Hello,

We strip paint from ship bottoms in dry docks and build our own field equipment. Our crews still hold lances overhead. We want a magnetic hydroblasting crawler that drives on the hull, strips the coating and sucks the waste away. We would build 60 a year and repair them ourselves.

It works upside down and on vertical sides, on steel of about 20 mm, over weld seams up to 6 mm high and on curves down to 5 m radius. It should strip a lane of at least 340 mm, at 30 m² an hour or more, and travel at 10 m/min between jobs. It must carry 80 kg of hanging hoses and tether up a vertical side. If power fails, it must stay where it is. Two safety lines catch it if it drops; either may pull with 14 kN, from behind or sideways.

Everything must fit a carrying cradle of 1200 x 480 x 400 mm, and our launching trolley is rated for 73 kg without hoses. Two people handle it, so it needs something to hold that takes 400 N.

Our pumps give 38 L/min at 2800 bar through a hose with a 9/16 inch coned end and a 1 1/8-12 UNF gland. The vacuum truck holds 0.1 bar at the tool; its hose coupling slips over a 74 mm collar. The hose sling ends in an M12 swivel ring whose link stands 60 mm above its seat. Supply is 48 V DC, 1.5 kW continuous, down a 50 m tether. Protection is IP66, with wet grit everywhere.

Parts and labour should stay under 45,000 euros a machine, with no more than 50,000 euros of tooling in total. Our works has machining, sheet metal, welding, printing and an electrical bench; foundries, forges, moulders, heat treaters, platers and board makers are within a day's drive.

Please send us a proposal.

Fleet engineering

The designer's answer:

**What a vertical side asks of the drive**

I allow 82 kg for the machine, above the trolley's 73, so that the drive isn't sized on a hope. With 80 kg of hoses, a climb takes 162 x 9.81 = 1,590 N. On 300 mm tyres that is 1,590 x 0.15 / 2 = 119 N m a wheel. With drag I design for 150.

**Holding on without power**

Electromagnets would let go when the supply fails, so the magnets are permanent. Twenty N52 blocks hang under the axle and six between the rear wheels, on mild steel yokes, potted in folded aluminium tubs. I estimate a pull of 12 kN and 2 kN on 20 mm plate, to be measured.

Two wheels at 150 N m push with 2 x 150 / 0.15 = 2,000 N. The rear wheels take about 3.9 kN of the pull, which leaves 10 kN on the tyres, so they need a friction of 0.2. With the tyres on a 6 mm seam the main pull falls to about 7.3 kN and the need rises to about 0.35. Wet rubber on paint gives 0.3 to 0.5. At 0.3 they slip on a seam, so stronger magnets must keep 2,000 / 0.3 = 6.7 kN on the tyres there, on curves too and when the vacuum fails under running jets; that adds mass and takes clearance.

The tubs hang 10 mm above the plate, the main one 7.4 mm once the tyres flatten. Across the 287 mm track, a 5 m curve bulges 143.5² / 10,000 = 2.1 mm; with a 6 mm weld that makes 8.1, which would touch. A second row of holes therefore hangs the main pack 2 mm higher for curved plate, at 9.4. On a hollow curve the tub's front edge comes 2.7 mm nearer, and 6 + 2.7 = 8.7 leaves only 0.7.

**Two motors inside 480 mm**

The obvious layout puts each motor in line with its wheel. A 750 W servo is 157 mm long, and its gearhead and adapter add 76. Two sets need 466 mm between the tyres and 576 over them, which the cradle refuses.

I turn the motors lengthwise, side by side, behind worm gearboxes. The worm also all but locks by itself, at a lead angle of 5.2 degrees, and a spring-applied brake on each motor holds the rest.

The ratio is 5 x 45 = 225, so 3,000 rpm gives 13.3 rpm at the wheel, or 12.6 m/min. The motor's 2.39 N m gives 2.39 x 5 x 0.96 x 45 x 0.5 = 258 N m. The worm set is rated at 200, against the 150 needed. The price is heat: half the power is lost in the worm, so fast loaded climbs are for minutes only, how many to be measured.

A 42CrMo4 axle shaft runs on two tapered roller bearings, 32006 X and 32007 X. Four 8 mm pins drive each rim: at 300 N m they press on it with 300 / 0.029 / 4 / (8 x 7) = 46 MPa.

**Rear wheels that share a seam**

The robot steers by wheel speed, so its tail must slide sideways. Plain fixed wheels would scrub; omni wheels don't. Four of them on a rigid frame would leave one in the air on a weld. They hang in pairs on two rockers, and both rockers hang on a bogie that rolls 3 degrees each way. I estimate 100 kg a wheel in a loaded climb, against 125 rated.

**Keeping the head at its height**

Skids would carry the head simply, but they catch on a 6 mm seam. The chassis carries it instead, on a 16 mm pin, and only a brush touches the hull. A bought self-locking actuator between the gearboxes tilts it 10 degrees either way; the 5 m curve needs 5 to 6.

Overhead, with the pivot 252 mm from the jet axis, the jets push with about 470 N, the head weighs 152 N and the skirt's springs press with 150 N: together 195 N m. The actuator gives 2,200 N x 0.089 m = 196, so there is no margin for moving under all three at once. The vacuum's 1,100 N pulls the other way with 277 N m, and the actuator holds 5,400 x 0.089 = 480. With all on, 277 - 195 = 82 N m is left to move against, so the ground cabinet must cut pump and vacuum together.

**Water at 2800 bar through a turning joint**

A motor for the rotor would add mass, a belt and another seal. The nozzles are twisted 3 degrees, so the jets turn it, and a magnet ring in a copper sleeve brakes it. Eight 0.44 mm nozzles have 1.2 mm² between them; the jets contract to about 0.7 of that, and so pass 38 L/min at about 750 m/s.

The seal runs on a stem of only 5 mm, because its area sets the thrust: 19.4 mm² x 280 MPa = 5.4 kN, less the jets' push. Two angular contact bearings in tandem take that. With a 2.5 mm bore, the stem sees 280 x 5 / 3 = 467 MPa at its bore, so shaft, inlet and spray bar are hardened 420 stainless. Leaks leave by weep holes above the bearings' lip seal.

**A lane wider than the arms allow**

Nozzles that point straight down can stand no further out than about 162 mm, because the arm's end plug lies beyond. That clears about 324 mm, too little. I lean the last nozzle of each arm out by 31 degrees. From 55 mm up it strikes 33 mm further out, on a 382 mm circle, 8 mm inside the brush. The skirt slides on the shroud's wall with 1 mm of gap a side and a sponge seal. Two 60 mm hoses join in a manifold under the 74 mm collar.

**Where the hoses and lines pull**

Hung from the tail, 785 N would yaw the robot with 290 N m and cost each wheel 151 N m just to hold its heading. A lug 104 mm behind the axle cuts this to 82 and 43.

The safety eyes stand in a 20 mm rear plate. A 14 kN pull aft puts 11 kN on the nearer three M8 screws, or 100 MPa of shear in each.

**Sixty a year on a small tooling budget**

The tooling limit rules out dies for the housings, and a casting would still need every bore cut. Housings are milled from 6061, and one shape serves left and right. Plates are laser-cut, then drilled in jigs; round parts are turned. Only the tyres and the ASA rear cover get moulds, and the cover's is a plain two-part tool. Motors, gearheads, worm sets, actuator, seals, omni wheels, nozzles and drives are bought.

**One tether, one dry box**

The tether plugs into the rear plate, and a lead rises from there between the motors to a sealed box on the gearboxes. Each motor has one lead. Only the actuator's lead crosses a joint. Opening the stop loop drops the contactor, and the brakes close.

**Building and repairing it**

Gearboxes are shimmed and run in on the bench, then joined by front plate, hose lug and side plates. Tail, rear plate and box follow. The head is built aside and pinned on. Magnets, rockers, wheels, cover and safety eyes come last. In service the head tips up for work on the nozzles.

**Check against the brief**

- Cradle: met, at 1,043 x 430 x 358 mm with the sling's ring. That leaves 400 - 358 + 10 = 52 mm for the carrying guard under the tubs; the pull through it is to be measured.
- Mass, 73 kg: missed. The estimate is 82 kg. The magnets alone are 13 kg, and I won't trade grip for it. What stronger ones gain must come off housings, plates and wheels, and their strength be worked out again. Those can't yield 9 kg more, so the head, 152 / 9.81 = 15.5 kg, must ride apart and join the chassis at the hull by locking quick pins, which leaves 66.5 on the trolley, and 6.5 for the guard and the 400 N grip that the chassis then needs. Between neck and post the actuator's pin has only 20 - 18.8 = 1.2 mm for a quick pin's head, so that joint and the grip's place are still to be worked out. Until then the trolley needs a higher rating.
- Lane: met, at 379 mm with flattened tyres.
- 30 m² an hour, and sucking the waste away: to be tested. It needs only 1.3 m/min.
- Travel: to be timed under load. With 48 V at the machine it makes 12 m/min on flattened tyres; from your 48 V about 43 arrive, for 12 x 43 / 48 = 10.8.
- 80 kg up a side: met for torque; grip on wet seams missed at 0.3 friction and to be tested, so the safety lines stay on.
- Upside down: met, with about 7.3 + 2 = 9.3 kN of pull on a seam against 1,590 + 470 N of weight and jets.
- 6 mm seams and 5 m curves: met for clearance with the present magnets, with the pack in its upper holes on curves, save hollow ones, where the tyres' flattening must be measured first, and to be worked out again for the stronger ones; grip missed on wet seams at 0.3 friction, and to be tested on both.
- Staying put without power: magnets and brakes provide it; on a seam it needs a friction of 1,590 / 5,700 = 0.28, too near 0.3 until the magnets are stronger; grip to be tested. The magnets can't be switched off, so the robot needs a non-magnetic ramp and, for carrying, a thick non-magnetic guard under both packs, against crushed hands. At 52 mm the guard reaches 42 below the tyres, so how it is fastened, and taken off at the hull, is still to be worked out.
- 14 kN lines: to be proof-tested, once the bending of side and tail plates under the sideways pull is worked out.
- 400 N on the handle: met, against about 205 MPa where 304 yields, at 20 MPa in its legs and about 160 where the clamps' pegs bear on the tube, even if they alone hold it.
- Water, 2800 bar and 38 L/min: flow met; strength isn't shown until fatigue where the nozzle holes cross the spray bar's bore is worked out; pressure parts and bearing life to be tested.
- Hose, suction and sling connections: met, with the coned port, the 74 mm collar and the M12 seat.
- Supply: not secured yet. With your end at 48 V, rated torque takes about 30 A, or 48 x 30 = 1.44 kW, but the drives are held only to 23 A each; a steady limit of 30 A in all must still be set. The tether drops about 5 V, which costs speed and not torque; setting your end to 54 V would make up for it, but take 1.6 kW. Short peaks reach 44 A, or 48 x 44 = 2.1 kW, which your supply has to bear; please confirm.
- IP66: to be tested.
- Cost and tooling: not costed; quotes are needed before release. Milled and laser-cut parts, the shared housing, two moulds and a rotor without a motor serve it.

The changes asked for above aren't in the model that follows yet. Magnets, carrying guard, weight, the parting of head and chassis and the sums still open hold up its release.

design.py (build123d, millimetres) builds the pieces and their assembly, and ends with product, the parts list, where each made piece names the folder of its shop programs. Its other words: bodies: what moves as one, the first standing still; joins: how the copies of a body hold; joints: a tree, each at 0 in the pose drawn; stops: copies that meet at the end of a range; loops: pins that close a linkage; couples: gears, screws, belts and cables; rolls: how it runs on the floor; springs: their two ends; cables: drawn only; order: each copy with the way it comes from, and how far; show: about six seconds of the product at work; along: threaded on before the wire is fixed; carries: the load of its use; yearly: how many are made in a year; spec: the ratings, loads, sizes and flows of such a product; drives: what moves each axis; tools: tool points with their payload. Part 1 of 5:

FILE: design.py
"""Magnetic hydroblasting crawler: two worm-driven wheels, a leading jet shroud and two rockers on omni wheels."""

import functools
import math

from build123d import *

# The drive axle lies at x = 0, the head toward -x; the left side is -y.

SIDES, HAND, END = (-1, 1), {-1: "left", 1: "right"}, {-1: "front", 1: "rear"}
UP, DOWN, FORE, AFT, LEFT, RIGHT = (0, 0, 1), (0, 0, -1), (-1, 0, 0), (1, 0, 0), (0, -1, 0), (0, 1, 0)
PITCH = {3: 0.5, 4: 0.7, 5: 0.8, 6: 1, 8: 1.25, 10: 1.5, 12: 1.75}
CLEAR = {3: 3.4, 4: 4.5, 5: 5.5, 6: 6.6, 8: 9, 10: 11}
COUNTERBORE = {3: 6.2, 4: 7.8, 5: 9.5, 6: 11, 8: 14.5}
SUNK = {3: 3.3, 4: 4.4, 5: 5.4, 6: 6.4, 8: 8.6}
FINE = 1.5  # pitch of the pressure threads and sockets
PLATE, LEAD_IN, DOWEL_D, DOWEL_L = 10, 0.5, 6, 16
DOWEL_SLOT = (7, DOWEL_D + 0.04)

# ---- Drive wheels. Pieces on the axle have z outward from the robot's middle plane and y up.
TYRE_D, TYRE_W, TYRE_OUT = 300, 55, 171
AXLE_Z = TYRE_D / 2
GROOVES, GROOVE_W, GROOVE_DEEP, CHEVRON, GROOVE_PHASE = 30, 7.5, 5.5, 11.5, 4
GROOVE_LEAN = 30  # of the flanks, so that the tread leaves a four-part mould
RIM_D, RIM_LIP_D, RIM_BORE_D, WEB_IN, WEB_OUT = 266, 252, 246, 140, 150
TYRE_KEYS, TYRE_KEY_W, TYRE_KEY_ROOT = (-16, 0, 16), 5, 263  # grooves in the rim, which the vulcanised rubber fills
SPOKES, SPOKE_ANGLE, WINDOW_IN, WINDOW_OUT, WINDOW_CORNER = 6, 20, 42, 119, 18
WHEEL_BOLT_R, WHEEL_SLEEVE, CAP_D, CAP_SEAT = 29, 7, 30, 148
HUB_D, HUB_FLANGE_D, HUB_FLANGE, HUB_IN, HUB_OUT, HUB_BORE, CAP_FLANGE_D, CAP_FLANGE = 47, 74, 12, 104, 143, 32, 42, 3
DRIVE_PIN_D, DRIVE_PIN_L, DRIVE_PIN_OUT = 8, 18, 7  # four pins carry the wheel's torque, with 46 MPa on the rim at its peak

# ---- Worm gearbox, 45:1, and its 5:1 gearhead
# Each box is shut, shimmed and run in on the bench, and holds 0.2 L of polyglycol oil VG 460. It loses 30 W while blasting, and 200 W in the minutes of a fast climb.
MODULE, TEETH, WORM_PITCH_D, BACKLASH, PRESSURE_ANGLE, GEARHEAD_RATIO = 2.5, 45, 27.5, 0.3, 20, 5
CENTRES = (MODULE * TEETH + WORM_PITCH_D) / 2
LEAD = math.pi * MODULE
WORM_Y, WORM_Z, WORM_HALF, FACE_W = 52, AXLE_Z + CENTRES, 20, 22
CASE_HALF, CASE_LOW, CASE_TOP, CASE_CORNER, CASE_IN, CASE_OUT, CAVITY_D = 68, -71, 98, 8, 14, 94, 122
CASE_BOSS_D, RELIEF_HALF, RELIEF_LOW, RELIEF_TOP, RELIEF_Z, POCKET_Z = 68, 47, 55, 81, 19, 30  # the inner face makes way for the head's actuator
DECK_Z, SIDE_OUT = AXLE_Z + CASE_TOP, CASE_OUT + PLATE
INNER_BEARING, OUTER_BEARING, WORM_BEARING = (30, 55, 17), (35, 62, 18), (17, 40, 13.25)  # 32006 X, 32007 X and 30203
INNER_JOURNAL, OUTER_JOURNAL, SMALL_JOURNAL = INNER_BEARING[0] + 0.02, OUTER_BEARING[0] + 0.02, WORM_BEARING[0] + 0.015  # m5
INNER_SEAT, OUTER_SEAT, WORM_SEAT = INNER_BEARING[1] - 0.04, OUTER_BEARING[1] - 0.04, WORM_BEARING[1]  # N7; the worm's cups slide in H7 up to plug and bell
SPIGOT_D, CARRIER_SPIGOT_D = WORM_SEAT - 0.05, CAVITY_D - 0.1  # f7
INNER_CAGE_D, INNER_CAGE_ROOM, OUTER_CAGE_D = 48, 3, 54  # the shoulders of 32006 X and 32007 X, clear of the cages, which stand out behind the cups
AXLE_SEAL, WORM_SEAL = (35, 62, 5), (17, 28, 7)
INNER_Z, GEAR_IN, GEAR_OUT, GEAR_BORE, GEAR_HUB_D, PRESS = 19, 38, 76, 38, 56, 0.02
CARRIER_D, CARRIER_FLAT, CARRIER_OUT, CARRIER_BOLT_R, CARRIER_RING_Z = 146, 67, 103, 67, 88
OIL_PORT_R, OIL_THREAD, OIL_PITCH = 51, 10, 1
SHIM = 0.5  # each pair of tapered rollers is shimmed to 0.03 of end play
WORM_CUP, PLUG_BOSS_R, PLUG_EAR_R, PLUG_FLANGE = 51, 22.5, 7, 5
WORM_SHOULDER = WORM_CUP - WORM_BEARING[2]
COUPLING_FROM, COUPLING_TO, COUPLING_PLAY, COUPLING_BORE, WORM_END = 66, 110, 1, 14, 87
BELL_D, BELL_WAIST, BELL_END, BELL_BOLT_R, BELL_SEAT, WORM_SEAL_Z = 80, 66, 114, 28, 100, 60
GEARHEAD_D, GEARHEAD_FLANGE, GEARHEAD_END, GEARHEAD_BOLT_R, ADAPTER_BOLT_R = 60, 8, 166, 35, 25
MOTOR_W, MOTOR_FACE, MOTOR_END, MOTOR_PILOT, MOTOR_BOLT_R, MOTOR_SHAFT, MOTOR_OUTLET = 80, 190, 347, 70, 45, 19, 280
# DIN 6885 A. Worm wheel and hub are pressed on over two keys each, which bear 90 and 107 MPa, steel on steel, at the rated torque.
AXLE_KEY, WORM_KEY, MOTOR_KEY = (10, 8, 36), (5, 5, 16), (6, 6, 22)
KEY_DEPTH = {10: 5, 6: 3.5, 5: 3}
GEAR_KEY_Z, HUB_KEY_Z, WORM_KEY_X = 56.8, 123, 76
CASE_SIDE_SCREWS, CASE_DOWELS = [(-25, 82), (25, 82), (-55, -62), (55, -62)], [(-52, 84), (52, 84)]
BOX_SCREWS_X, BOX_SCREWS_Y = 45, 22

# ---- Chassis
FRONT_X, FRONT_LOW, REAR_X, REAR_T, TAIL_LOW = -CASE_HALF - PLATE, 79, 369, 20, 150
FRONT_SCREWS_Z, REAR_SCREWS_Z, TAIL_SCREWS_X = (120, 185), (166, 200, 234), (104, 182, 260, 338)
TAIL_Z, TAIL_T, TAIL_TIP, TAIL_THROAT = 160, 12, (90, 80), (215, 22)  # its two horns brace the side plates against a sideways fall
POST_X, POST_IN, POST_OUT, POST_LOW, POST_SCREWS_Z, POST_SEAM = -118, 20, 45, 104, (114, 187, 222), 1.5
POST_SCREW_Y, POST_DOWELS_Z = (POST_IN + POST_OUT) / 2, (130, 170)
PIVOT_X, PIVOT_Z, PIVOT_D, HEAD_SWING = -100, 138, 16, 10
EYE_Y, EYE_Z, EYE_THREAD, EYE_SHANK, EYE_CENTRE = 54, 221, 12, 18, 27  # the swivel eyes of the two fall arresters
SOCKET_Z, SOCKET_HOLES, SHELL_D = 222, 17.5, 30  # the tether's socket
# The sling of hoses and tether hangs on a lug just behind the axle, so that their 80 kg yaw the robot with only 82 N m.
# The lug's seat lies just proud of the cover. The sling screws into it with a ball-bearing swivel hoist ring M12 on a 30 mm shank, whose link stands 60 above the seat and so clears cover, lid and dome in every heading
LUG_X, LUG_TOP, LUG_THREAD, LUG_HEAD, LUG_HEAD_LOW, LUG_STEM, LUG_CRANK, HOIST_RING_H = 104, 298, 12, 30, 293, 22, (250, 275), 60
LUG_T, LUG_LOW, LUG_HALF, LUG_WINDOW, LUG_SCREW_Y, LUG_SCREWS_Z = 28, 97, 38, (112, 204.5), 28.5, (108, 163)

# ---- Magnets. Their rows point down, across, up, across and down. On 20 mm plate the main pack pulls 12 kN, and 7.3 with the tyres on a 6 mm seam; the rear one pulls 2 kN
# Climbing with the full load, the tyres need a friction of 0.2 on the plate and 0.35 on the seam, and 0.17 and 0.28 while blasting; if the vacuum fails under running jets, 0.22 and 0.43.
# The robot is driven on and off the steel over a non-magnetic ramp, with its head raised.
MAGNET_W, MAIN_BLOCKS, REAR_BLOCKS, MAIN_PACK_X = 40, (4, 5, 45), (2, 3, 30), 10  # how many along and across, and how high
AIR_GAP = 10  # the pull flattens the tyres by 2.6, and a 6 mm weld still passes
GAP_STEP = 2  # a second row of holes hangs the main pack higher, for worn tyres or plate that is curved to a radius of 5 m
TUB_T, TUB_BEND, TUB_SEAM, TUB_RELIEF, TUB_EAR, POTTING = 1.5, 1.5, 0.3, 1, 11, 1  # the tubs are folded from sheet, and the magnets stand on the flat between the bends
MAIN_YOKE_T, REAR_YOKE_T, YOKE_WEB, YOKE_RIB, YOKE_SCREW_UP, TUB_SCREW_UP = 20, 15, 10, 17, 10, 5
MAIN_YOKE_SCREWS_X, RAISED_SCREWS_X, REAR_YOKE_SCREWS_X = (-42, -18, 6, 30, 54), (-54, -30, -6, 18, 42), (-24, 24)
MAIN_TUB_SCREWS_Y, REAR_TUB_SCREWS_Y = (-66, -22, 22, 66), (-22, 22)

# ---- Head lift. The chassis carries the head, and only the brush touches the plate. A self-locking actuator between the gearboxes works on a horn of the neck:
# it sets the jets' standoff, which the gyro trims as the wheels ride over a seam, tilts the head to plate that is curved to a radius of 5 m, and raises it for ramps and for work on the nozzles.
# It moves 195 N m and holds 480; jets, skirt and weight overhead lift with 195, and the vacuum pulls down with 280
LIFT_EYE, LIFT_FOOT, LIFT_D, LIFT_CASE_L, LIFT_ROD_D, LIFT_STROKE, LIFT_GLAND = (-98, 236), (208, 141), 35, 250, 20, 50, 32
TANG_W, TANG_L, TANG_R, LIFT_PIN_D, LIFT_PIN_THREAD, CLEVIS_GAP, CLEVIS_DEEP, HORN_NOTCH_Z = 14, 20, 10, 10, 8, 14.4, 17, 208
LIFT_PIN_SLOT, NOSE_R, NOSE_UNDER = (2, 2.5), 11, 145  # the actuator's foot is pinned to a nose of the bogie's fork

# ---- Rockers. Their pieces have the pivot as origin, z outward and y up
OMNI_D, OMNI_ROLLERS, OMNI_ROW = 127, 10, 12.5
ROCKER_X, ROCKER_Z, ROCKER_REACH, ROCKER_SWING = 294, 103, 80, 15
ROCKER_DROP = ROCKER_Z - OMNI_D / 2
ROCKER_T, ROCKER_IN, ROCKER_OUT, ROCKER_TOP_R, ROCKER_END_R, ROCKER_AXLE_D, SLEEVE_D = 8, 94, 146, 29, 15, 20, 28
SPACERS, SPACER_D = [(-26, 9), (26, 9), (0, -ROCKER_DROP)], 10  # 4 clear of the omni wheels
# Both rockers hang on a bogie that rolls about a pin along the robot, so that all four wheels share the load on a seam.
# Each then bears 100 kg in a loaded climb and 80 while blasting, and the axle 120 MPa
BOGIE_Z, BOGIE_SWING, BOLSTER_H, BOLSTER_SCREWS_X, BOGIE_FORK_LOW, BOGIE_SCREW_Y = 132, 3, 30, (-10, 10), 118, 12
HANGER_IN, HANGER_T, HANGER_HALF, HANGER_HEAD, HANGER_FOOT = 60, 12, 60, 22, 36
HANGER_OUT = HANGER_IN + HANGER_T
SLEEVE_IN, SLEEVE_OUT, ROCKER_AXLE_END = HANGER_OUT + 2.1, ROCKER_OUT + ROCKER_T, 155.8  # 0.9 of end play, as the hanger is plate as rolled
STOP_D, STOP_ALONG = 16, 38

# ---- Side rollers
ROLLER_X, ROLLER_Y, ROLLER_Z, ROLLER_D, ROLLER_CORE_D, ROLLER_H, ROLLER_SCREW_R = 399, 168.5, 180.5, 57, 45, 20, 15.5
BAR, BAR_WALL, BAR_HALF, BAR_SCREW_Y, FORK_SCREW_Y, FORK_SCREW_Z = 30, 2, 130, 45, 123, 7
FORK_W, FORK_H, FORK_GAP, FORK_THROAT, TENON = 30, 41, 27, 138, 16
PIN_SCREW_Z = -(FORK_H + FORK_GAP) / 4

# ---- Rear cover
COVER_FRONT, COVER_REAR, COVER_LOW, COVER_SHOULDER, COVER_TOP, COVER_WALL = 95, 371.85, 151, 261, 297, 3
COVER_DRAFT, COVER_SHUT_OFF, COVER_FILLET = 0.7, 3, 1.5  # the open front and the rear notch lean, where the mould's halves shut on each other, and all hollow creases are rounded
COVER_SPACER = 5
COVER_NARROW, COVER_WIDE, COVER_STEP, COVER_FACET, COVER_CORNER = 111, 127, 153, 43, 24
COVER_SIDE_SCREW, COVER_REAR_SCREW_Y, COVER_REAR_SCREW_Z, COVER_NOTCH = (106, 180), 82, 217, 72  # a key reaches the side screws through the wheels' windows

# ---- Control box
BOX_X, BOX_L, BOX_W, BOX_WALL, LID_L, LID_W = -24, 184, 193, 4, 216, 224
FLANGE_Z, BOX_TOP, LID_TOP, PANEL_Z, LID_BORDER, PANEL_CORNER, PANEL_NOTCH = 300, 306, 315, 311, 12.5, 3.5, 1.8
LID_SCREW_X, LID_SCREW_Y = 101, 104.5
SEAL_L, SEAL_W, SEAL_R = 187, 196, 14.5
LID_PAD, FLOOR_RING_D, FLOOR_RING_DEEP, RADIO_STUD = 3.5, 11.2, 1.2, 15
DOME_X, DOME_Y, DOME_D, DOME_TOP, DOME_SCREW, DOME_DRAIN = 34, -59, 62, 350, 26.5, (20, 1.5)
LEADS_Y, LEAD_Z, PANEL_THREAD, PANEL_DEEP, PLUG_END = {"left": -62, "supply": -27, "lift": 27, "right": 62}, 276, 20, 12, 70  # M23 sockets in the rear wall
TRAY_T = 6
TRAY_Z = DECK_Z + BOX_WALL + TRAY_T
DRIVE_X, DRIVE_Y, DRIVE_HOLES = -8, 59, [(x, y) for x in (-38, 38) for y in (-22, 22)]
CONTACTOR_X, BUS_X, BAY_X, CONVERTER_Y, FUSE_Y, BOARD_Y, EAR_HOLES = -22, 20, -81, -66, -26, 40, [(-24, 0), (24, 0)]
BOARD_L, BOARD_W, BOARD_T, STANDOFF, BOARD_HOLES = 56, 92, 1.6, 8, [(x, y) for x in (-24, 24) for y in (-42, 42)]
DRIVE_SIZE, CONTACTOR_SIZE, CONVERTER_SIZE, FUSE_SIZE, BUS_SIZE, SOCKET_W, SOCKET_DEEP = (68, 60, 30), (40, 32, 36), (40, 38, 20), (40, 20, 22), (40, 16, 10), 9, 4
SOCKETS = {  # keyed, on each unit: place and way
    "drive": {"left": ((34, -13, 12), AFT), "motor": ((34, 0, 18), AFT), "right": ((34, 13, 12), AFT), "signal": ((-24, 0, 30), UP)},
    "contactor": {"in": ((-20, -9, 30), FORE), "coil": ((-20, 9, 30), FORE), "left": ((20, -9, 30), AFT), "right": ((20, 9, 30), AFT)},
    "converter": {"in": ((12, 0, 20), UP), "out": ((-12, 0, 20), UP)},
    "fuse": {"in": ((12, 0, 22), UP), "out": ((-12, 0, 22), UP)},
    "bus": {"left": ((-15, 0, 10), UP), "in": ((-5, 0, 10), UP), "converter": ((5, 0, 10), UP), "right": ((15, 0, 10), UP)},
}
BOARD_PLUGS = {"supply": (-8, -39), "stop": (8, -39), "contactor": (21, -28), "left drive": (21, -9), "lift": (21, 6.5), "right drive": (21, 22), "radio": (0, 39)}

# ---- Head. Its pieces have their origin on the jet axis, at the height of the plate.
HEAD_X, SHROUD_D, SHROUD_TOP, WALL_D, WALL_T, WALL_LOW = -352, 376, 127, 374, 3, 26
SHROUD_UNDER = SHROUD_TOP - PLATE
WALL_PILOT, WALL_GROOVE_D, WALL_GROOVE_W = 2, WALL_D - 2 * WALL_T - 0.4, 5.5  # the wall stands in a groove of the lid, and is milled round once it is welded
RODS, ROD_CIRCLE_R, ROD_D, LUG_R, ROD_PLAY, FLOAT_OUT, FLOAT_IN = 6, 201, 8, 14, 0.4, 4, 16
RING_D, RING_BORE, RING_LOW, RING_TOP, PAD_TOP, PAD_W, RING_SEAL_Z, RING_LIP = 421, 376, 21, 42, 55, 34, 36, 2.5
PAD_NOTCH, PAD_HOLE_D, PAD_HOLE_Z = 14, 6, 49
PAD_CORNER = 0.5  # breaks the pads' upright edges
BRUSH_IN, BRUSH_OUT, BRUSH_BACK, BRUSH_SCREW_R, TUFTS, TUFT_D, TUFT_ROWS = 196, 207, 8, 201, 160, 3.2, (204, 200.5)
SPRING_D, SPRING_WIRE, SPRING_COILS, SPRING_FREE = 17, 1.5, 10, 82
SPARE_HOLES = [(-122.5, 106), (-132, 118), (-138.5, 104), (-149, 86)]
RAIL_IN, RAIL_OUT, RAIL_TOP, RAIL_END, RAIL_SCREWS_X, RAIL_PIN_HOLE_X = 62, 77, 158, 124, (-50, 45), -64
RAIL_Y = (RAIL_IN + RAIL_OUT) / 2
GRIP_X, GRIP_Z, GRIP_L, GRIP_TOP, GRIP_SLIT, GRIP_SCREW = -102, 166.5, 60, 188, 1.6, 24
HANDLE_D, HANDLE_WALL, HANDLE_BEND, HANDLE_FRONT, HANDLE_HALF, HANDLE_END, HANDLE_RISE = 30, 2.5, 32, -239, 120, RAIL_IN - 4, 2.5
CROSS_X, CROSS_SCREW_Y, STRAP_T, STRAP_SCREWS = 106, 24, 14, [(76, RAIL_Y), (113, 42)]
NECK_W, NECK_TOP, NECK_SCREWS_X, NECK_DOWELS_X = 37.6, 168, (147.5, 170), (131, 159)
MANIFOLD_X, MANIFOLD_W, MANIFOLD_TOP, MANIFOLD_SCREWS = 147.5, 66, 236, [(-12, -10), (12, 10), (-12, 10), (12, -10)]
PORT_Z, PORT_D, PORT_SEAT, OUTLET_D, OUTLET_BORE, OUTLET_SEAT, OUTLET_TOP = 202, 50, 54, 74, 59, 60, 270.5
HOSE_BORE, HOSE_D, HOSE_RIB_D, HOSE_PITCH, BARB = 60, 65.5, 68, 7.5, 16
SUCTION_X, SUCTION_Y, SUCTION_FLANGE_D, SUCTION_FLANGE, SUCTION_SCREW_R = -32, 143, 82, 7, 36.5
PEDESTAL_W, PEDESTAL_D, PEDESTAL_TOP, PEDESTAL_SCREW, CLAMP_TOP, CLAMP_SCREW_R, CLAMP_SLIT = 94, 91, 166, 38.5, 198, 37.5, 1.6
CLAMP_SCREW_Z, CLAMP_NOTCH_X, CLAMP_NOTCH_H, SIDE_HOLE_D, SIDE_HOLE_DEEP, PEDESTAL_HOLE_Z, CLAMP_HOLES_Z = 182, -9, 22, 4, 6, 147, (173, 182)

# ---- Swivel and rotor
SWIVEL_D, SWIVEL_LOW, SWIVEL_TOP, SWIVEL_CAP_D, SWIVEL_CAP, SWIVEL_SCREW_R = 58, 130, 230, 55, 9, 24
# Two 7203 B in tandem bear the water's 5 kN for 3100 hours; a third is set against them.
SWIVEL_BEARING, THRUST_Z, COLLAR_TOP = (17, 40, 12), 134, 180
# A leak of the pressure seal falls into a chamber above the bearings' lip seal, and leaves by four weep holes.
LEAK_FLOOR, WEEP_Z, INLET_NOSE, INLET_PILOT_D, PILOT_TOP = 200, 203.5, 206, 20, 216
SEAT_TOP, SEAL_D, STEM_D, STEM_TOP, WATER_D = 219, 8, 5, 224, 3
SHAFT_BORE = 2.5  # half the stem's diameter, whose wall bears the full pressure below the seal
INLET_AF, INLET_HEX_TOP, INLET_TOP, INLET_THREAD, GLAND_THREAD, GLAND_PITCH = 36, 248, 261, 24, 28.575, 2.117  # 9/16 inch coned port, 1 1/8-12 UNF
# Every static pressure joint is a 60 degree cone, with a weep hole between cone and thread.
CONE, WEEP_D = math.tan(math.radians(30)), 2
WEEP_SPOT_D, WEEP_SPOT = 6, 21.5  # a spot face on the spray bar's round boss, this far from its axis, starts the drill square
ROTOR_Z, BOSS_D, BOSS_HALF, ARM_FROM, ARM_D, ARM_FLAT, ARM_END = 55, 50, 16, 30, 34, 10, 180
PORT_THREAD, PORT_FACE, PORT_TAPPED, PORT_FLOOR, PORT_CONE_D = 14, 23, 10.5, 8, 6.5  # from the bar's axis
PLUG_L, PLUG_THREAD, PLUG_CONE_D = 8, 10, 5
JET_TWIST = 3  # 2.5 N m, anticlockwise from above, which tightens the bar. At 1250 rpm swirl and drag take 1.9, and the brake the rest: 80 W, which warm it by 30 K
NOZZLE_M, NOZZLE_THREAD, NOZZLE_FLOOR, NOZZLE_CONE_D, NOZZLE_FEED, NOZZLE_SPOT_D, NOZZLE_WEEP_D = 6, 7.5, 10.5, 4.2, 2.5, 12, 1.5  # depths from the spot face
ORIFICE_D, NOZZLE_SPOT_DEEP = 0.44, 7
# Radius, outward lean and distance of the spot face from the bar's axis, on each arm: only the last leans, to clear a 380 lane, and strikes 8 inside the tufts
NOZZLES = [(70, 0, 16), (105, 0, 16), (135, 0, 16), (158, 31, 17)]


def around(r, count, first=0):
    return [(r * math.cos(a), r * math.sin(a)) for a in (math.radians(first + 360 * k / count) for k in range(count))]


def level(points, z, x0=0, y0=0):
    return [(x0 + x, y0 + y, z) for x, y in points]


def both(points):
    return [(x, s * y) for s in SIDES for x, y in points]


def stop_place():
    """Where the rocker's upper edge meets a stop post at the end of its swing."""
    normal = math.acos((ROCKER_TOP_R - ROCKER_END_R) / math.hypot(ROCKER_REACH, ROCKER_DROP)) - math.atan2(ROCKER_DROP, ROCKER_REACH)
    return Vector(ROCKER_TOP_R + STOP_D / 2, -STOP_ALONG).rotate(Axis.Z, math.degrees(normal) + ROCKER_SWING)


def yoke_z(blocks):
    """Where a pack's yoke lies on its magnets."""
    return AIR_GAP + TUB_T + blocks[2]


def lift_length(pitch=0):
    """Between the actuator's pins."""
    pivot = Vector(PIVOT_X, PIVOT_Z)
    return (pivot + (Vector(LIFT_EYE) - pivot).rotate(Axis.Z, -pitch) - Vector(LIFT_FOOT)).length


MAIN_SCREW_Z, REAR_SCREW_Z, FRAME_LOW = yoke_z(MAIN_BLOCKS) + YOKE_SCREW_UP, yoke_z(REAR_BLOCKS) + YOKE_SCREW_UP - 1, yoke_z(MAIN_BLOCKS) + POTTING + GAP_STEP + 0.5
CARRIER_BOLTS, BELL_BOLTS, WHEEL_BOLTS, DRIVE_PINS = around(CARRIER_BOLT_R, 4, 45), around(BELL_BOLT_R, 4, 45), around(WHEEL_BOLT_R, 4), around(WHEEL_BOLT_R, 4, 45)
PLUG_SCREWS, OIL_PORTS = around(BELL_BOLT_R, 2), around(OIL_PORT_R, 4, 90)[:3]  # filler with vent, level, drain
LUG_SCREWS = [(CASE_HALF + LUG_T, s * LUG_SCREW_Y, z) for s in SIDES for z in LUG_SCREWS_Z]
GEARHEAD_BOLTS, ADAPTER_BOLTS, MOTOR_BOLTS = around(GEARHEAD_BOLT_R, 4), around(ADAPTER_BOLT_R, 4, 45), around(MOTOR_BOLT_R, 4, 45)
BOX_SCREWS = both([(-BOX_SCREWS_X, BOX_SCREWS_Y), (BOX_SCREWS_X, BOX_SCREWS_Y)])
LID_SCREWS = [(LID_SCREW_X * i / 2, LID_SCREW_Y * k / 2) for i in range(-2, 3) for k in range(-2, 3) if 2 in (abs(i), abs(k))]
PANEL_NOTCHES = [((i * LID_SCREW_X, k * LID_SCREW_Y), (i * (LID_SCREW_X - 9), k * (LID_SCREW_Y - 9))) for i in SIDES for k in SIDES]
DOME_SCREWS = both([(-DOME_SCREW, DOME_SCREW), (DOME_SCREW, DOME_SCREW)])
DEVICE_SCREWS = [(DRIVE_X + x, s * DRIVE_Y + y) for s in SIDES for x, y in DRIVE_HOLES] + [(x0 + x, y0) for x0, y0 in ((CONTACTOR_X, 0), (BAY_X, CONVERTER_Y), (BAY_X, FUSE_Y)) for x, _ in EAR_HOLES] + [(BUS_X, x) for x, _ in EAR_HOLES]
BOARD_SCREWS = [(BAY_X + x, BOARD_Y + y) for x, y in BOARD_HOLES]
SOCKET_SCREWS = [(REAR_X, i * SOCKET_HOLES, SOCKET_Z + k * SOCKET_HOLES) for i in SIDES for k in SIDES]
STOP_POSTS = [(s * stop_place().X, stop_place().Y) for s in SIDES]
BOGIE_DOWELS = [(ROCKER_X + s * POST_SCREW_Y, 0) for s in SIDES]
BOGIE_SCREWS = both([(x, BOGIE_SCREW_Y) for x, _ in BOGIE_DOWELS])
BOLSTER_SCREWS = [(x, BOGIE_Z - ROCKER_Z) for x in BOLSTER_SCREWS_X]
OMNI_AXLES = [(s * ROCKER_REACH, -ROCKER_DROP) for s in SIDES]
ROLLER_SCREWS = around(ROLLER_SCREW_R, 4)
ROD_PLACES, BRUSH_SCREWS = around(ROD_CIRCLE_R, RODS, 30), around(BRUSH_SCREW_R, RODS)
SUCTION_SCREWS = around(SUCTION_SCREW_R, 4, 57)
PEDESTAL_SCREWS = both([(-PEDESTAL_SCREW, PEDESTAL_SCREW), (PEDESTAL_SCREW, PEDESTAL_SCREW)])
CLAMP_SCREWS, SWIVEL_SCREWS = around(CLAMP_SCREW_R, 4, 45), around(SWIVEL_SCREW_R, 6)
SPANNER_HOLES, DIAGONALS = around(SWIVEL_SCREW_R, 6, 30), around(1, 4, 45)
FRAME_SCREWS = both([(GRIP_X, RAIL_Y), ((CROSS_X + RAIL_END) / 2, CROSS_SCREW_Y)])  # from under the lid


def ring_groove(z, d, root, width):
    return [(d, z - width / 2), (root, z - width / 2), (root, z + width / 2), (d, z + width / 2)]


# Turned outlines: (diameter, z) or (diameter, z, chamfer), the outside upward and then the inside downward.
TYRE_IN, TYRE_MIDDLE = TYRE_OUT - TYRE_W, TYRE_OUT - TYRE_W / 2
TYRE_SEAT = [corner for z in TYRE_KEYS for corner in ring_groove(z, RIM_D, TYRE_KEY_ROOT, TYRE_KEY_W)]
CAP_SHOULDER = HUB_OUT + CAP_FLANGE
RIM = [(RIM_BORE_D, TYRE_IN, 1), (RIM_D, TYRE_IN, 1), *[(d, TYRE_MIDDLE + z) for d, z in TYRE_SEAT], (RIM_D, TYRE_OUT, 1), (RIM_LIP_D, TYRE_OUT, 1), (RIM_LIP_D, WEB_OUT + 4), (RIM_BORE_D, WEB_OUT + 2), (RIM_BORE_D, WEB_OUT), (CAP_D + 0.6, WEB_OUT, 0.5), (CAP_D + 0.6, CAP_SHOULDER + 0.5), (HUB_D, CAP_SHOULDER + 0.5), (HUB_D, WEB_IN, 0.5), (RIM_BORE_D, WEB_IN)]
HUB = [(HUB_BORE, HUB_IN, 0.4), (HUB_D, HUB_IN, 0.5), (HUB_D, WEB_IN - HUB_FLANGE), (HUB_FLANGE_D, WEB_IN - HUB_FLANGE, 0.5), (HUB_FLANGE_D, WEB_IN, 0.5), (HUB_D - 0.05, WEB_IN), (HUB_D - 0.05, HUB_OUT, 0.5), (HUB_BORE, HUB_OUT, 0.3)]
HUB_CAP = [(9, HUB_OUT), (CAP_FLANGE_D, HUB_OUT, 0.3), (CAP_FLANGE_D, CAP_SHOULDER, 0.3), (CAP_D, CAP_SHOULDER), (CAP_D, WEB_OUT + 0.5, 0.5), (19, WEB_OUT + 0.5, 0.5), (19, CAP_SEAT), (9, CAP_SEAT)]
INNER_TOP, OUTER_TOP = INNER_Z + INNER_BEARING[2], GEAR_OUT + OUTER_BEARING[2]
AXLE_SHAFT = [(0, INNER_Z + 0.5), (INNER_JOURNAL, INNER_Z + 0.5, 1), (INNER_JOURNAL, INNER_TOP), (43, INNER_TOP, 0.3), (43, GEAR_IN, 0.3), (GEAR_BORE + PRESS, GEAR_IN), (GEAR_BORE + PRESS, GEAR_OUT - 0.5, 0.5), (OUTER_JOURNAL, GEAR_OUT - 0.5), (OUTER_JOURNAL, HUB_IN, 0.4), (HUB_BORE + PRESS, HUB_IN), (HUB_BORE + PRESS, HUB_OUT - 1, 0.8), (0, HUB_OUT - 1)]
AXLE_SEAL_Z = CARRIER_OUT - AXLE_SEAL[2]
CARRIER = [(OUTER_SEAT, GEAR_OUT, 0.8), (CARRIER_SPIGOT_D, GEAR_OUT, 1), *ring_groove(CARRIER_RING_Z, CARRIER_SPIGOT_D, 118, 3.3), (CARRIER_SPIGOT_D, CASE_OUT + SHIM), (CARRIER_D, CASE_OUT + SHIM, 0.5), (CARRIER_D, CARRIER_OUT, 0.5), (AXLE_SEAL[1], CARRIER_OUT, 0.8), (AXLE_SEAL[1], AXLE_SEAL_Z), (OUTER_CAGE_D, AXLE_SEAL_Z), (OUTER_CAGE_D, OUTER_TOP), (OUTER_SEAT, OUTER_TOP)]
WORM_TIP_D, WORM_ROOT_D, WORM_NECK_D = WORM_PITCH_D + 2 * MODULE, WORM_PITCH_D - 2.5 * MODULE, 21
WORM_BLANK = [(0, -WORM_CUP + 0.5), (SMALL_JOURNAL, -WORM_CUP + 0.5, 0.8), (SMALL_JOURNAL, -WORM_SHOULDER), (WORM_NECK_D, -WORM_SHOULDER, 0.3), (WORM_NECK_D, -WORM_HALF), (WORM_TIP_D, -WORM_HALF, 4), (WORM_TIP_D, WORM_HALF, 4), (WORM_NECK_D, WORM_HALF), (WORM_NECK_D, WORM_SHOULDER, 0.3), (SMALL_JOURNAL, WORM_SHOULDER), (SMALL_JOURNAL, COUPLING_FROM, 0.5), (COUPLING_BORE - 0.03, COUPLING_FROM), (COUPLING_BORE - 0.03, WORM_END, 0.5), (0, WORM_END)]
SMALL_RING_Z, PLUG_SEAT, PLUG_D = WORM_CUP + 5, CASE_HALF - PLUG_FLANGE, 2 * (BELL_BOLT_R + PLUG_EAR_R + 1)
WORM_PLUG = [(0, WORM_CUP + 4), (32, WORM_CUP + 4), (32, WORM_CUP + SHIM), (SPIGOT_D, WORM_CUP + SHIM, 0.6), *ring_groove(SMALL_RING_Z, SPIGOT_D, 36.8, 2.7), (SPIGOT_D, PLUG_SEAT), (PLUG_D, PLUG_SEAT), (PLUG_D, CASE_HALF), (0, CASE_HALF)]
BELL = [(32, WORM_CUP), (SPIGOT_D, WORM_CUP, 0.6), *ring_groove(SMALL_RING_Z, SPIGOT_D, 36.8, 2.7), (SPIGOT_D, CASE_HALF), (BELL_WAIST, CASE_HALF, 0.5), (BELL_WAIST, BELL_SEAT - 1), (BELL_D, BELL_SEAT - 1, 1), (BELL_D, BELL_END, 1), (40, BELL_END, 0.5), (40, COUPLING_TO), (31, COUPLING_TO), (31, WORM_SEAL_Z + 3), (22, WORM_SEAL_Z + 3), (22, WORM_SEAL_Z), (WORM_SEAL[1], WORM_SEAL_Z), (WORM_SEAL[1], WORM_CUP + 1.5, 0.5), (32, WORM_CUP + 1.5)]
COUPLING = [(COUPLING_BORE, COUPLING_FROM, 0.4), (28, COUPLING_FROM, 1), (28, COUPLING_TO - COUPLING_PLAY, 1), (COUPLING_BORE, COUPLING_TO - COUPLING_PLAY, 0.4)]
PIN_END = POST_OUT + 0.2
HEAD_PIN = [(0, -PIN_END), (PIVOT_D - 0.04, -PIN_END, 0.8), (PIVOT_D - 0.04, PIN_END, 0.8), (0, PIN_END)]
PIN_WASHER = [(6.6, 0), (22, 0), (22, 3, 0.5), (6.6, 3)]
CLEVIS_IN, CLEVIS_OUT = CLEVIS_GAP / 2, NECK_W / 2
LIFT_PIN_SEAT = CLEVIS_IN + 3.5  # its shank bears in both cheeks, and the thread only keeps it there
LIFT_PIN = [(0, -CLEVIS_OUT), (LIFT_PIN_D - 0.04, -CLEVIS_OUT, 0.3), (LIFT_PIN_D - 0.04, LIFT_PIN_SEAT, 0.3), (6.2, LIFT_PIN_SEAT), (6.2, LIFT_PIN_SEAT + 2), (LIFT_PIN_THREAD, LIFT_PIN_SEAT + 2), (LIFT_PIN_THREAD, CLEVIS_OUT, 0.8), (0, CLEVIS_OUT)]
ROCKER_AXLE = [(0, -ROCKER_AXLE_END), (ROCKER_AXLE_D - 0.04, -ROCKER_AXLE_END, 0.8), (ROCKER_AXLE_D - 0.04, -HANGER_IN), (25, -HANGER_IN, 0.3), (25, HANGER_IN, 0.3), (ROCKER_AXLE_D - 0.04, HANGER_IN), (ROCKER_AXLE_D - 0.04, ROCKER_AXLE_END, 0.8), (0, ROCKER_AXLE_END)]
ROCKER_SLEEVE = [(23, SLEEVE_IN, 0.4), (SLEEVE_D - 0.04, SLEEVE_IN, 0.5), (SLEEVE_D - 0.04, ROCKER_IN), (34, ROCKER_IN, 0.3), (34, ROCKER_OUT, 0.3), (SLEEVE_D - 0.04, ROCKER_OUT), (SLEEVE_D - 0.04, SLEEVE_OUT, 0.5), (23, SLEEVE_OUT, 0.4)]
ROCKER_SPACER = [(0, ROCKER_IN), (SPACER_D, ROCKER_IN, 0.3), (SPACER_D, ROCKER_OUT, 0.3), (0, ROCKER_OUT)]
STOP_POST = [(8, HANGER_OUT), (STOP_D, HANGER_OUT, 0.3), (STOP_D, ROCKER_IN - 1, 0.5), (8, ROCKER_IN - 1)]
ROCKER_WASHER = [(9, 0), (34, 0), (34, 3, 0.5), (9, 3)]
ROLLER_CORE = [(18, -ROLLER_H / 2), (ROLLER_CORE_D, -ROLLER_H / 2, 0.5), (ROLLER_CORE_D, ROLLER_H / 2, 0.5), (38.2, ROLLER_H / 2), (38.2, 7), (22, 7, 0.4), (22, -7), (18, -7)]
ROLLER_CAP = [(18, 7), (38, 7), (38, ROLLER_H / 2, 0.3), (18, ROLLER_H / 2, 0.3)]
ROLLER_COLLAR = [(8.1, 0), (11, 0), (11, FORK_GAP / 2 - 7), (8.1, FORK_GAP / 2 - 7)]
SKIRT_RING = [(RING_BORE, RING_LOW, 0.5), (RING_D, RING_LOW, 0.5), (RING_D, PAD_TOP), (RING_BORE, PAD_TOP, 1), *ring_groove(RING_SEAL_Z, RING_BORE, RING_BORE + 5, 6.5)[::-1]]
ROD_SHOULDER, ROD_NUT_Z = SHROUD_UNDER - FLOAT_IN, SHROUD_TOP + 1 + FLOAT_OUT
GUIDE_ROD = [(0, PAD_TOP - 12), (6, PAD_TOP - 12, 0.7), (6, PAD_TOP - 2), (4.6, PAD_TOP - 2), (4.6, PAD_TOP), (12, PAD_TOP, 0.3), (12, ROD_SHOULDER, 0.3), (ROD_D - ROD_PLAY, ROD_SHOULDER), (ROD_D - ROD_PLAY, ROD_NUT_Z, 0.3), (4.6, ROD_NUT_Z), (4.6, ROD_NUT_Z + 1.5), (6, ROD_NUT_Z + 1.5), (6, ROD_NUT_Z + 8, 0.7), (0, ROD_NUT_Z + 8)]
OUTLET = [(OUTLET_SEAT - 6, MANIFOLD_TOP - 6), (OUTLET_SEAT - 0.1, MANIFOLD_TOP - 6, 0.6), (OUTLET_SEAT - 0.1, MANIFOLD_TOP), (OUTLET_D, MANIFOLD_TOP, 0.5), (OUTLET_D, OUTLET_TOP - 6), (OUTLET_D + 14, OUTLET_TOP - 6), (OUTLET_D + 14, OUTLET_TOP), (OUTLET_BORE, OUTLET_TOP, 0.5), (OUTLET_BORE, MANIFOLD_TOP + 5), (OUTLET_SEAT - 6, MANIFOLD_TOP + 2)]
PORT_COLLAR, BARB_D = 5, HOSE_BORE + 0.5  # the hose is stretched over its spigots
PORT_SPIGOT = [(PORT_D, -6), (PORT_SEAT - 0.1, -6, 0.6), (PORT_SEAT - 0.1, 0), (MANIFOLD_W, 0, 0.5), (MANIFOLD_W, PORT_COLLAR, 0.5), (BARB_D, PORT_COLLAR), (BARB_D, PORT_COLLAR + BARB, 1.5), (PORT_D + 4, PORT_COLLAR + BARB), (PORT_D, PORT_COLLAR + 4)]
SUCTION_SPIGOT = [(PORT_D + 4, 0, 0.5), (SUCTION_FLANGE_D, 0, 0.3), (SUCTION_FLANGE_D, SUCTION_FLANGE, 0.5), (BARB_D, SUCTION_FLANGE), (BARB_D, SUCTION_FLANGE + BARB, 1.5), (PORT_D + 4, SUCTION_FLANGE + BARB)]
SWIVEL_JOURNAL, SWIVEL_SEAT = SWIVEL_BEARING[0] + 0.01, SWIVEL_BEARING[1] - 0.01  # k5 and K6
COLLAR_LOW, UPPER_RACE = THRUST_Z + 2 * SWIVEL_BEARING[2], COLLAR_TOP + SWIVEL_BEARING[2]
LEAK_SEAL_Z, SWIVEL_SEAL_Z = LEAK_FLOOR - WORM_SEAL[2], THRUST_Z - 3 - WORM_SEAL[2]
SWIVEL_BODY = [(SWIVEL_SEAT, SWIVEL_LOW, 0.6), (SWIVEL_D - 0.03, SWIVEL_LOW, 0.3), (SWIVEL_D - 0.03, SWIVEL_TOP, 0.5), (INLET_THREAD, SWIVEL_TOP), (INLET_THREAD, PILOT_TOP + 4), (INLET_THREAD + 0.5, PILOT_TOP + 4), (INLET_THREAD + 0.5, PILOT_TOP),
               (INLET_PILOT_D, PILOT_TOP, 0.5), (INLET_PILOT_D, LEAK_FLOOR), (WORM_SEAL[1], LEAK_FLOOR), (WORM_SEAL[1], LEAK_SEAL_Z, 0.5), (32, LEAK_SEAL_Z), (32, UPPER_RACE), (SWIVEL_SEAT, UPPER_RACE)]
SWIVEL_COVER = [(20, SWIVEL_LOW - SWIVEL_CAP), (SWIVEL_CAP_D, SWIVEL_LOW - SWIVEL_CAP, 0.5), (SWIVEL_CAP_D, SWIVEL_LOW, 0.3), (SPIGOT_D, SWIVEL_LOW), (SPIGOT_D, THRUST_Z - SHIM, 0.6), (32, THRUST_Z - SHIM), (32, THRUST_Z - 2), (WORM_SEAL[1], THRUST_Z - 2, 0.5), (WORM_SEAL[1], SWIVEL_SEAL_Z), (20, SWIVEL_SEAL_Z)]
ROTOR_TOP, SHAFT_THREAD_Z, JOURNAL_Z, SHAFT_TOP = ROTOR_Z + PORT_FACE, ROTOR_Z + PORT_TAPPED + 2.5, SWIVEL_SEAL_Z - 2, LEAK_FLOOR + 0.5
shaft_cone = lambda d: (d, ROTOR_Z + PORT_FLOOR + (d - PORT_CONE_D) / 2 / CONE)
SWIVEL_SHAFT = [(SHAFT_BORE, shaft_cone(4)[1]), shaft_cone(4), shaft_cone(9), (9, SHAFT_THREAD_Z), (PORT_THREAD, SHAFT_THREAD_Z, 1), (PORT_THREAD, ROTOR_TOP + 1), (11.8, ROTOR_TOP + 1), (11.8, ROTOR_TOP + 4), (16.5, ROTOR_TOP + 4, 0.5), (16.5, JOURNAL_Z - 2),
                (SWIVEL_JOURNAL, JOURNAL_Z), (SWIVEL_JOURNAL, COLLAR_LOW), (22, COLLAR_LOW, 0.3), (22, COLLAR_TOP, 0.3), (SWIVEL_JOURNAL, COLLAR_TOP), (SWIVEL_JOURNAL, SHAFT_TOP, 0.6), (STEM_D - 0.03, SHAFT_TOP, 1), (STEM_D - 0.03, STEM_TOP, 0.3), (SHAFT_BORE, STEM_TOP)]
BRAKE_SLEEVE = [(35, COLLAR_LOW + 0.5, 0.3), (SWIVEL_SEAT + 0.04, COLLAR_LOW + 0.5, 0.5), (SWIVEL_SEAT + 0.04, COLLAR_TOP, 0.5), (35, COLLAR_TOP, 0.3)]  # shrunk into the body, which takes its heat
SEAT_BORE, SEAT_LOW, SEAT_NECK, SEAT_SLOT = STEM_D + 0.02, INLET_NOSE + 0.5, PILOT_TOP - 3, (3, 2)
SEAL_SEAT = [(STEM_D + 1, SEAT_LOW), (PORT_THREAD, SEAT_LOW), (PORT_THREAD, SEAT_NECK, 0.8), (11.8, SEAT_NECK), (11.8, PILOT_TOP), (SEAL_D - 0.02, PILOT_TOP), (SEAL_D - 0.02, SEAT_TOP), (SEAT_BORE, SEAT_TOP), (SEAT_BORE, SEAT_NECK), (STEM_D + 1, SEAT_NECK)]
INLET_PORT_Z = INLET_TOP - 18
INLET = [(PORT_THREAD, INLET_NOSE), (INLET_PILOT_D - 0.02, INLET_NOSE, 0.6), (INLET_PILOT_D - 0.02, PILOT_TOP + 1), (INLET_THREAD, PILOT_TOP + 1, 1), (INLET_THREAD, SWIVEL_TOP - 3), (21.8, SWIVEL_TOP - 3), (21.8, SWIVEL_TOP), (41, SWIVEL_TOP, 1), (41, INLET_HEX_TOP, 2), (INLET_AF - 0.2, INLET_HEX_TOP), (INLET_AF - 0.2, INLET_TOP, 2),
         (GLAND_THREAD, INLET_TOP), (GLAND_THREAD, INLET_PORT_Z + 4), (GLAND_THREAD + 0.4, INLET_PORT_Z + 4), (GLAND_THREAD + 0.4, INLET_PORT_Z), (9.5, INLET_PORT_Z), (WATER_D + 1, INLET_PORT_Z - 4.8), (WATER_D + 1, STEM_TOP + 1),
         (SEAL_D, STEM_TOP + 1), (SEAL_D, PILOT_TOP, 0.4), (PORT_THREAD + 0.4, PILOT_TOP), (PORT_THREAD + 0.4, SEAT_NECK), (PORT_THREAD, SEAT_NECK)]
SPRAY_BAR = [(WATER_D, -ARM_END), (ARM_D, -ARM_END, 1), (ARM_D, -ARM_FROM), (BOSS_D, -BOSS_HALF), (BOSS_D, BOSS_HALF), (ARM_D, ARM_FROM), (ARM_D, ARM_END, 1), (WATER_D, ARM_END)]
PLUG_FLOOR = ARM_END - PLUG_THREAD - 3 * PITCH[8]
plug_cone = lambda d: (d, PLUG_FLOOR + (d - PLUG_CONE_D) / 2 / CONE)

PLUG_SEAL = [(0, plug_cone(2)[1]), plug_cone(2), plug_cone(6.5), (6.5, ARM_END - PLUG_L), (0, ARM_END - PLUG_L)]


def corners(outline):
    """The (radius, z) corners of a turned outline, with its chamfers."""
    points, out = [Vector(p[0] / 2, p[1]) for p in outline], []
    for k, (p, row) in enumerate(zip(points, outline)):
        out += [p + (q - p).normalized() * row[2] for q in (points[k - 1], points[(k + 1) % len(points)])] if len(row) > 2 else [p]
    return [(round(p.X, 4), round(p.Y, 4)) for p in out]


def outline_on(plane, points):
    return plane * Face(Wire.make_polygon([(*p, 0) for p in points]))


def turned(outline):
    revolve(outline_on(Plane.XZ, corners(outline)), Axis.Z)


def at(point, way=UP):
    return Plane(origin=point, z_dir=way).location


def block(x0, x1, y0, y1, z0, z1, mode=Mode.ADD):
    with Locations((min(x0, x1), min(y0, y1), min(z0, z1))):
        Box(abs(x1 - x0), abs(y1 - y0), abs(z1 - z0), align=Align.MIN, mode=mode)


def rod(d, z0, z1, places=((0, 0),), mode=Mode.ADD):
    with Locations(*level(places, (z0 + z1) / 2)):
        Cylinder(d / 2, abs(z1 - z0), mode=mode)


def drill(places, way, d, depth):
    """Holes from these places on a face that looks this way."""
    with Locations(*[at(p, way) for p in places]):
        Cylinder(d / 2, depth, align=(Align.CENTER, Align.CENTER, Align.MAX), mode=Mode.SUBTRACT)


def tap(places, way, m, depth):
    """Blind threads, with the core hole three pitches deeper."""
    drill(places, way, m, depth)
    drill(places, way, round(m - PITCH[m] + 0.01, 1), depth + 3 * PITCH[m])


def lead_in(places, way, d, size=LEAD_IN, angle=45):
    """A chamfer at the mouth of each hole."""
    with Locations(*[at(p, way) for p in places]):
        Cone(d / 2, d / 2 + size * math.tan(math.radians(angle)), size, align=(Align.CENTER, Align.CENTER, Align.MAX), mode=Mode.SUBTRACT)


def pointed_hole(place, way, d, depth):
    """Blind, with the drill's point."""
    with Locations(at(place, way)):
        add(lathe_piece([(0, -depth - d / 2 / math.tan(math.radians(59))), (d, -depth), (d, 0), (0, 0)]), mode=Mode.SUBTRACT)


def dowel_holes(places, way):
    """Blind and reamed, for half a dowel; the drill goes a little deeper."""
    drill(places, way, DOWEL_D, DOWEL_L / 2 + 1)
    drill(places, way, DOWEL_D - 0.3, DOWEL_L / 2 + 2.5)


def hole_and_slot(places, way, through):
    """For two dowels that stand in a row along x: the reamed hole locates, and the slot takes up the scatter of their distance."""
    drill(places[:1], way, DOWEL_D, through)
    with BuildSketch(Plane(places[1], x_dir=AFT, z_dir=way)) as slot:
        SlotOverall(*DOWEL_SLOT)
    extrude(slot.sketch, -through, mode=Mode.SUBTRACT)


def counterbore(places, way, m, through, deep=None):
    drill(places, way, CLEAR[m], through)
    drill(places, way, COUNTERBORE[m], deep or SUNK[m])


def countersink(places, way, m, through):
    drill(places, way, CLEAR[m], through)
    with Locations(*[at(p, way) for p in places]):
        Cone(m / 2, 1.12 * m, 0.62 * m, align=(Align.CENTER, Align.CENTER, Align.MAX), mode=Mode.SUBTRACT)


def keyseat(d, z, key, sides=(1,)):
    with BuildSketch(*[Plane((s * (d / 2 - KEY_DEPTH[key[0]]), 0, z), x_dir=UP, z_dir=(s, 0, 0)) for s in sides]) as seat:
        SlotOverall(key[2], key[0])
    extrude(seat.sketch, key[1], mode=Mode.SUBTRACT)


def keyway_top(d, key):
    return d / 2 - KEY_DEPTH[key[0]] + key[1] + 0.3


def keyway(d, z0, z1, key, twin=False):
    block(-twin * keyway_top(d, key), keyway_top(d, key), -key[0] / 2, key[0] / 2, z0, z1, Mode.SUBTRACT)


def lathe_piece(outline):
    with BuildPart() as piece:
        turned(outline)
    return piece.part


# ================================================================ wheels
def make_tyre():
    """90 Shore A, vulcanised onto its rim; symmetric about z = 0."""
    r, half = TYRE_D / 2, TYRE_W / 2
    flare = GROOVE_DEEP * math.tan(math.radians(GROOVE_LEAN))
    with BuildPart() as groove:
        for s in SIDES:
            trough = [(r - GROOVE_DEEP, -GROOVE_W / 2 + flare / 2), (r + GROOVE_DEEP, -GROOVE_W / 2 - 1.5 * flare), (r + GROOVE_DEEP, GROOVE_W / 2 + 1.5 * flare), (r - GROOVE_DEEP, GROOVE_W / 2 - flare / 2)]
            way = Vector(0, -CHEVRON, s * half)
            extrude(outline_on(Plane.XY.shift_origin((0, CHEVRON / 2, 0)), trough), 1.1 * way.length, dir=way)
    with BuildPart() as tyre:
        turned([(RIM_D, 1 - half), (RIM_D - 2, -half), (TYRE_D, -half), (TYRE_D, half), (RIM_D - 2, half), (RIM_D, half - 1), *TYRE_SEAT[::-1]])
        with PolarLocations(0, GROOVES, GROOVE_PHASE):
            add(groove.part, mode=Mode.SUBTRACT)
    return tyre.part


def make_rim():
    half = math.radians(180 / SPOKES - SPOKE_ANGLE / 2)
    with BuildSketch() as window:
        Polygon(*[(x, s * x * math.tan(half)) for x, s in ((WINDOW_IN, -1), (RIM_D, -1), (RIM_D, 1), (WINDOW_IN, 1))], align=None)
        Circle(WINDOW_OUT, mode=Mode.INTERSECT)
        fillet(window.vertices().sort_by(Axis.X)[2:], WINDOW_CORNER)
        fillet(window.vertices().sort_by(Axis.X)[:2], 6)
    with BuildPart() as rim:
        turned(RIM)
        with BuildSketch(Plane.XY.offset(WEB_IN)):
            with PolarLocations(0, SPOKES, 180 / SPOKES):
                add(window.sketch)
        extrude(amount=WEB_OUT - WEB_IN, mode=Mode.SUBTRACT)
        drill(level(WHEEL_BOLTS, WEB_OUT), UP, CLEAR[6], WEB_OUT - WEB_IN)
        drill(level(DRIVE_PINS, WEB_IN), DOWN, DRIVE_PIN_D + 0.05, DRIVE_PIN_OUT + 0.5)
    return rim.part


def make_hub():
    with BuildPart() as hub:
        turned(HUB)
        keyway(HUB_BORE, HUB_IN, HUB_OUT, AXLE_KEY, twin=True)
        drill(level(WHEEL_BOLTS, WEB_IN), UP, 6, HUB_FLANGE)
        drill(level(DRIVE_PINS, WEB_IN), UP, DRIVE_PIN_D, HUB_FLANGE)
    return hub.part


def make_hub_cap():
    return lathe_piece(HUB_CAP)


# ================================================================ gearboxes
def plug_flange(play=0):
    """A boss with two ears along x."""
    boss, ear = PLUG_BOSS_R + play, PLUG_EAR_R + play
    u = (boss - ear) / BELL_BOLT_R
    v = math.sqrt(1 - u * u)
    flank = [(BELL_BOLT_R + ear * u, ear * v), (boss * u, boss * v), (-boss * u, boss * v), (-BELL_BOLT_R - ear * u, ear * v)]
    with BuildSketch(mode=Mode.PRIVATE) as flange:
        Polygon(*flank, *[(-x, -y) for x, y in flank], align=None)
        Circle(boss)
        with Locations(*PLUG_SCREWS):
            Circle(ear)
    return flange.sketch


def make_gear_housing():
    """The same at both ends, so that one piece serves left and right."""
    x, c = CASE_HALF, CASE_CORNER
    with BuildPart() as case:
        with BuildSketch(Plane.XY.offset(CASE_IN)):
            Polygon((c - x, CASE_LOW), (x - c, CASE_LOW), (x, CASE_LOW + c), (x, CASE_TOP), (-x, CASE_TOP), (-x, CASE_LOW + c), align=None)
        extrude(amount=CASE_OUT - CASE_IN)
        for floor, top, wide in ((RELIEF_Z, RELIEF_TOP, x + c), (POCKET_Z, RELIEF_LOW, RELIEF_HALF)):
            with BuildSketch(Plane.XY.offset(CASE_IN)) as relief:
                with Locations((0, CASE_LOW - c)):
                    Rectangle(2 * RELIEF_HALF, top - CASE_LOW + c, align=(Align.CENTER, Align.MIN))
                    Rectangle(2 * wide, RELIEF_LOW - CASE_LOW + c, align=(Align.CENTER, Align.MIN))
                fillet(relief.vertices().group_by(Axis.Y)[-1], 6.5)
                Circle(CASE_BOSS_D / 2, mode=Mode.SUBTRACT)
            extrude(amount=floor - CASE_IN, mode=Mode.SUBTRACT)
        for d, floor in ((CAVITY_D, INNER_TOP), (INNER_SEAT, INNER_Z), (INNER_CAGE_D, INNER_Z - INNER_CAGE_ROOM)):
            rod(d, floor, CASE_OUT, mode=Mode.SUBTRACT)
        lead_in([(0, 0, CASE_OUT)], UP, CAVITY_D, 2, 30)
        lead_in([(0, 0, INNER_TOP)], UP, INNER_SEAT, 1, 30)
        drill([(x, CENTRES, WORM_Y)], AFT, WORM_SEAT, 2 * x)
        tap(level(CARRIER_BOLTS, CASE_OUT), UP, 6, 15)
        tap(level(CASE_SIDE_SCREWS, CASE_OUT), UP, 8, 12)
        dowel_holes(level(CASE_DOWELS, CASE_OUT), UP)
        for s in SIDES:
            end = (s, 0, 0)
            extrude(Plane((s * PLUG_SEAT, CENTRES, WORM_Y), x_dir=UP, z_dir=end) * plug_flange(0.2), PLUG_FLANGE, dir=end, mode=Mode.SUBTRACT)
            lead_in([(s * PLUG_SEAT, CENTRES, WORM_Y)], end, WORM_SEAT, 2, 30)
            tap([(s * PLUG_SEAT, CENTRES, WORM_Y + u) for u, _ in PLUG_SCREWS], end, 5, 9)
            tap([(s * x, CENTRES + v, WORM_Y + u) for u, v in BELL_BOLTS], end, 5, 10)
            tap([(s * x, z - AXLE_Z, LUG_SCREW_Y) for z in LUG_SCREWS_Z], end, 8, 14)
            tap([(s * BOX_SCREWS_X, CASE_TOP, BOX_SCREWS_Y)], RIGHT, 6, 12)
    return case.part


def carrier_flange(play=0):
    with BuildSketch(mode=Mode.PRIVATE) as flange:
        Circle(CARRIER_D / 2 + play)
        Rectangle(2 * (CARRIER_FLAT + play), 2 * CARRIER_D, mode=Mode.INTERSECT)
    return flange.sketch


def make_bearing_carrier():
    """Seats on the housing, over its shim, within an opening of the side plate."""
    with BuildPart() as carrier:
        turned(CARRIER)
        extrude(carrier_flange(), CARRIER_OUT, dir=UP, mode=Mode.INTERSECT)
        drill(level(CARRIER_BOLTS, CARRIER_OUT), UP, CLEAR[6], CARRIER_OUT - CASE_OUT)
        drill(level(OIL_PORTS, CARRIER_OUT), UP, OIL_THREAD, CARRIER_OUT - GEAR_OUT)
    return carrier.part


def make_axle_shim():
    with BuildPart() as piece:
        extrude(carrier_flange(-0.5), SHIM, dir=UP)
        rod(CAVITY_D + 0.5, 0, SHIM, mode=Mode.SUBTRACT)
        rod(CLEAR[6], 0, SHIM, CARRIER_BOLTS, Mode.SUBTRACT)
    return piece.part


def make_oil_plug():
    """DIN 908 M10 x 1, with its seal ring."""
    with BuildPart() as piece:
        turned([(0, -8), (OIL_THREAD, -8, 0.6), (OIL_THREAD, 0), (14, 0), (14, 4, 0.4), (0, 4)])
        hexagon(5, -1, 4, Mode.SUBTRACT)
    return piece.part


def make_vent_plug():
    with BuildPart() as piece:
        hexagon(14, 0, 5)
        turned([(0, -8), (OIL_THREAD, -8, 0.6), (OIL_THREAD, 5), (13, 5), (13, 10, 1), (0, 10)])
    return piece.part


def make_axle_shaft():
    with BuildPart() as shaft:
        turned(AXLE_SHAFT)
        keyseat(GEAR_BORE, GEAR_KEY_Z, AXLE_KEY, SIDES)
        keyseat(HUB_BORE, HUB_KEY_Z, AXLE_KEY, SIDES)
        tap([(0, 0, HUB_OUT - 1)], UP, 8, 18)
    return shaft.part
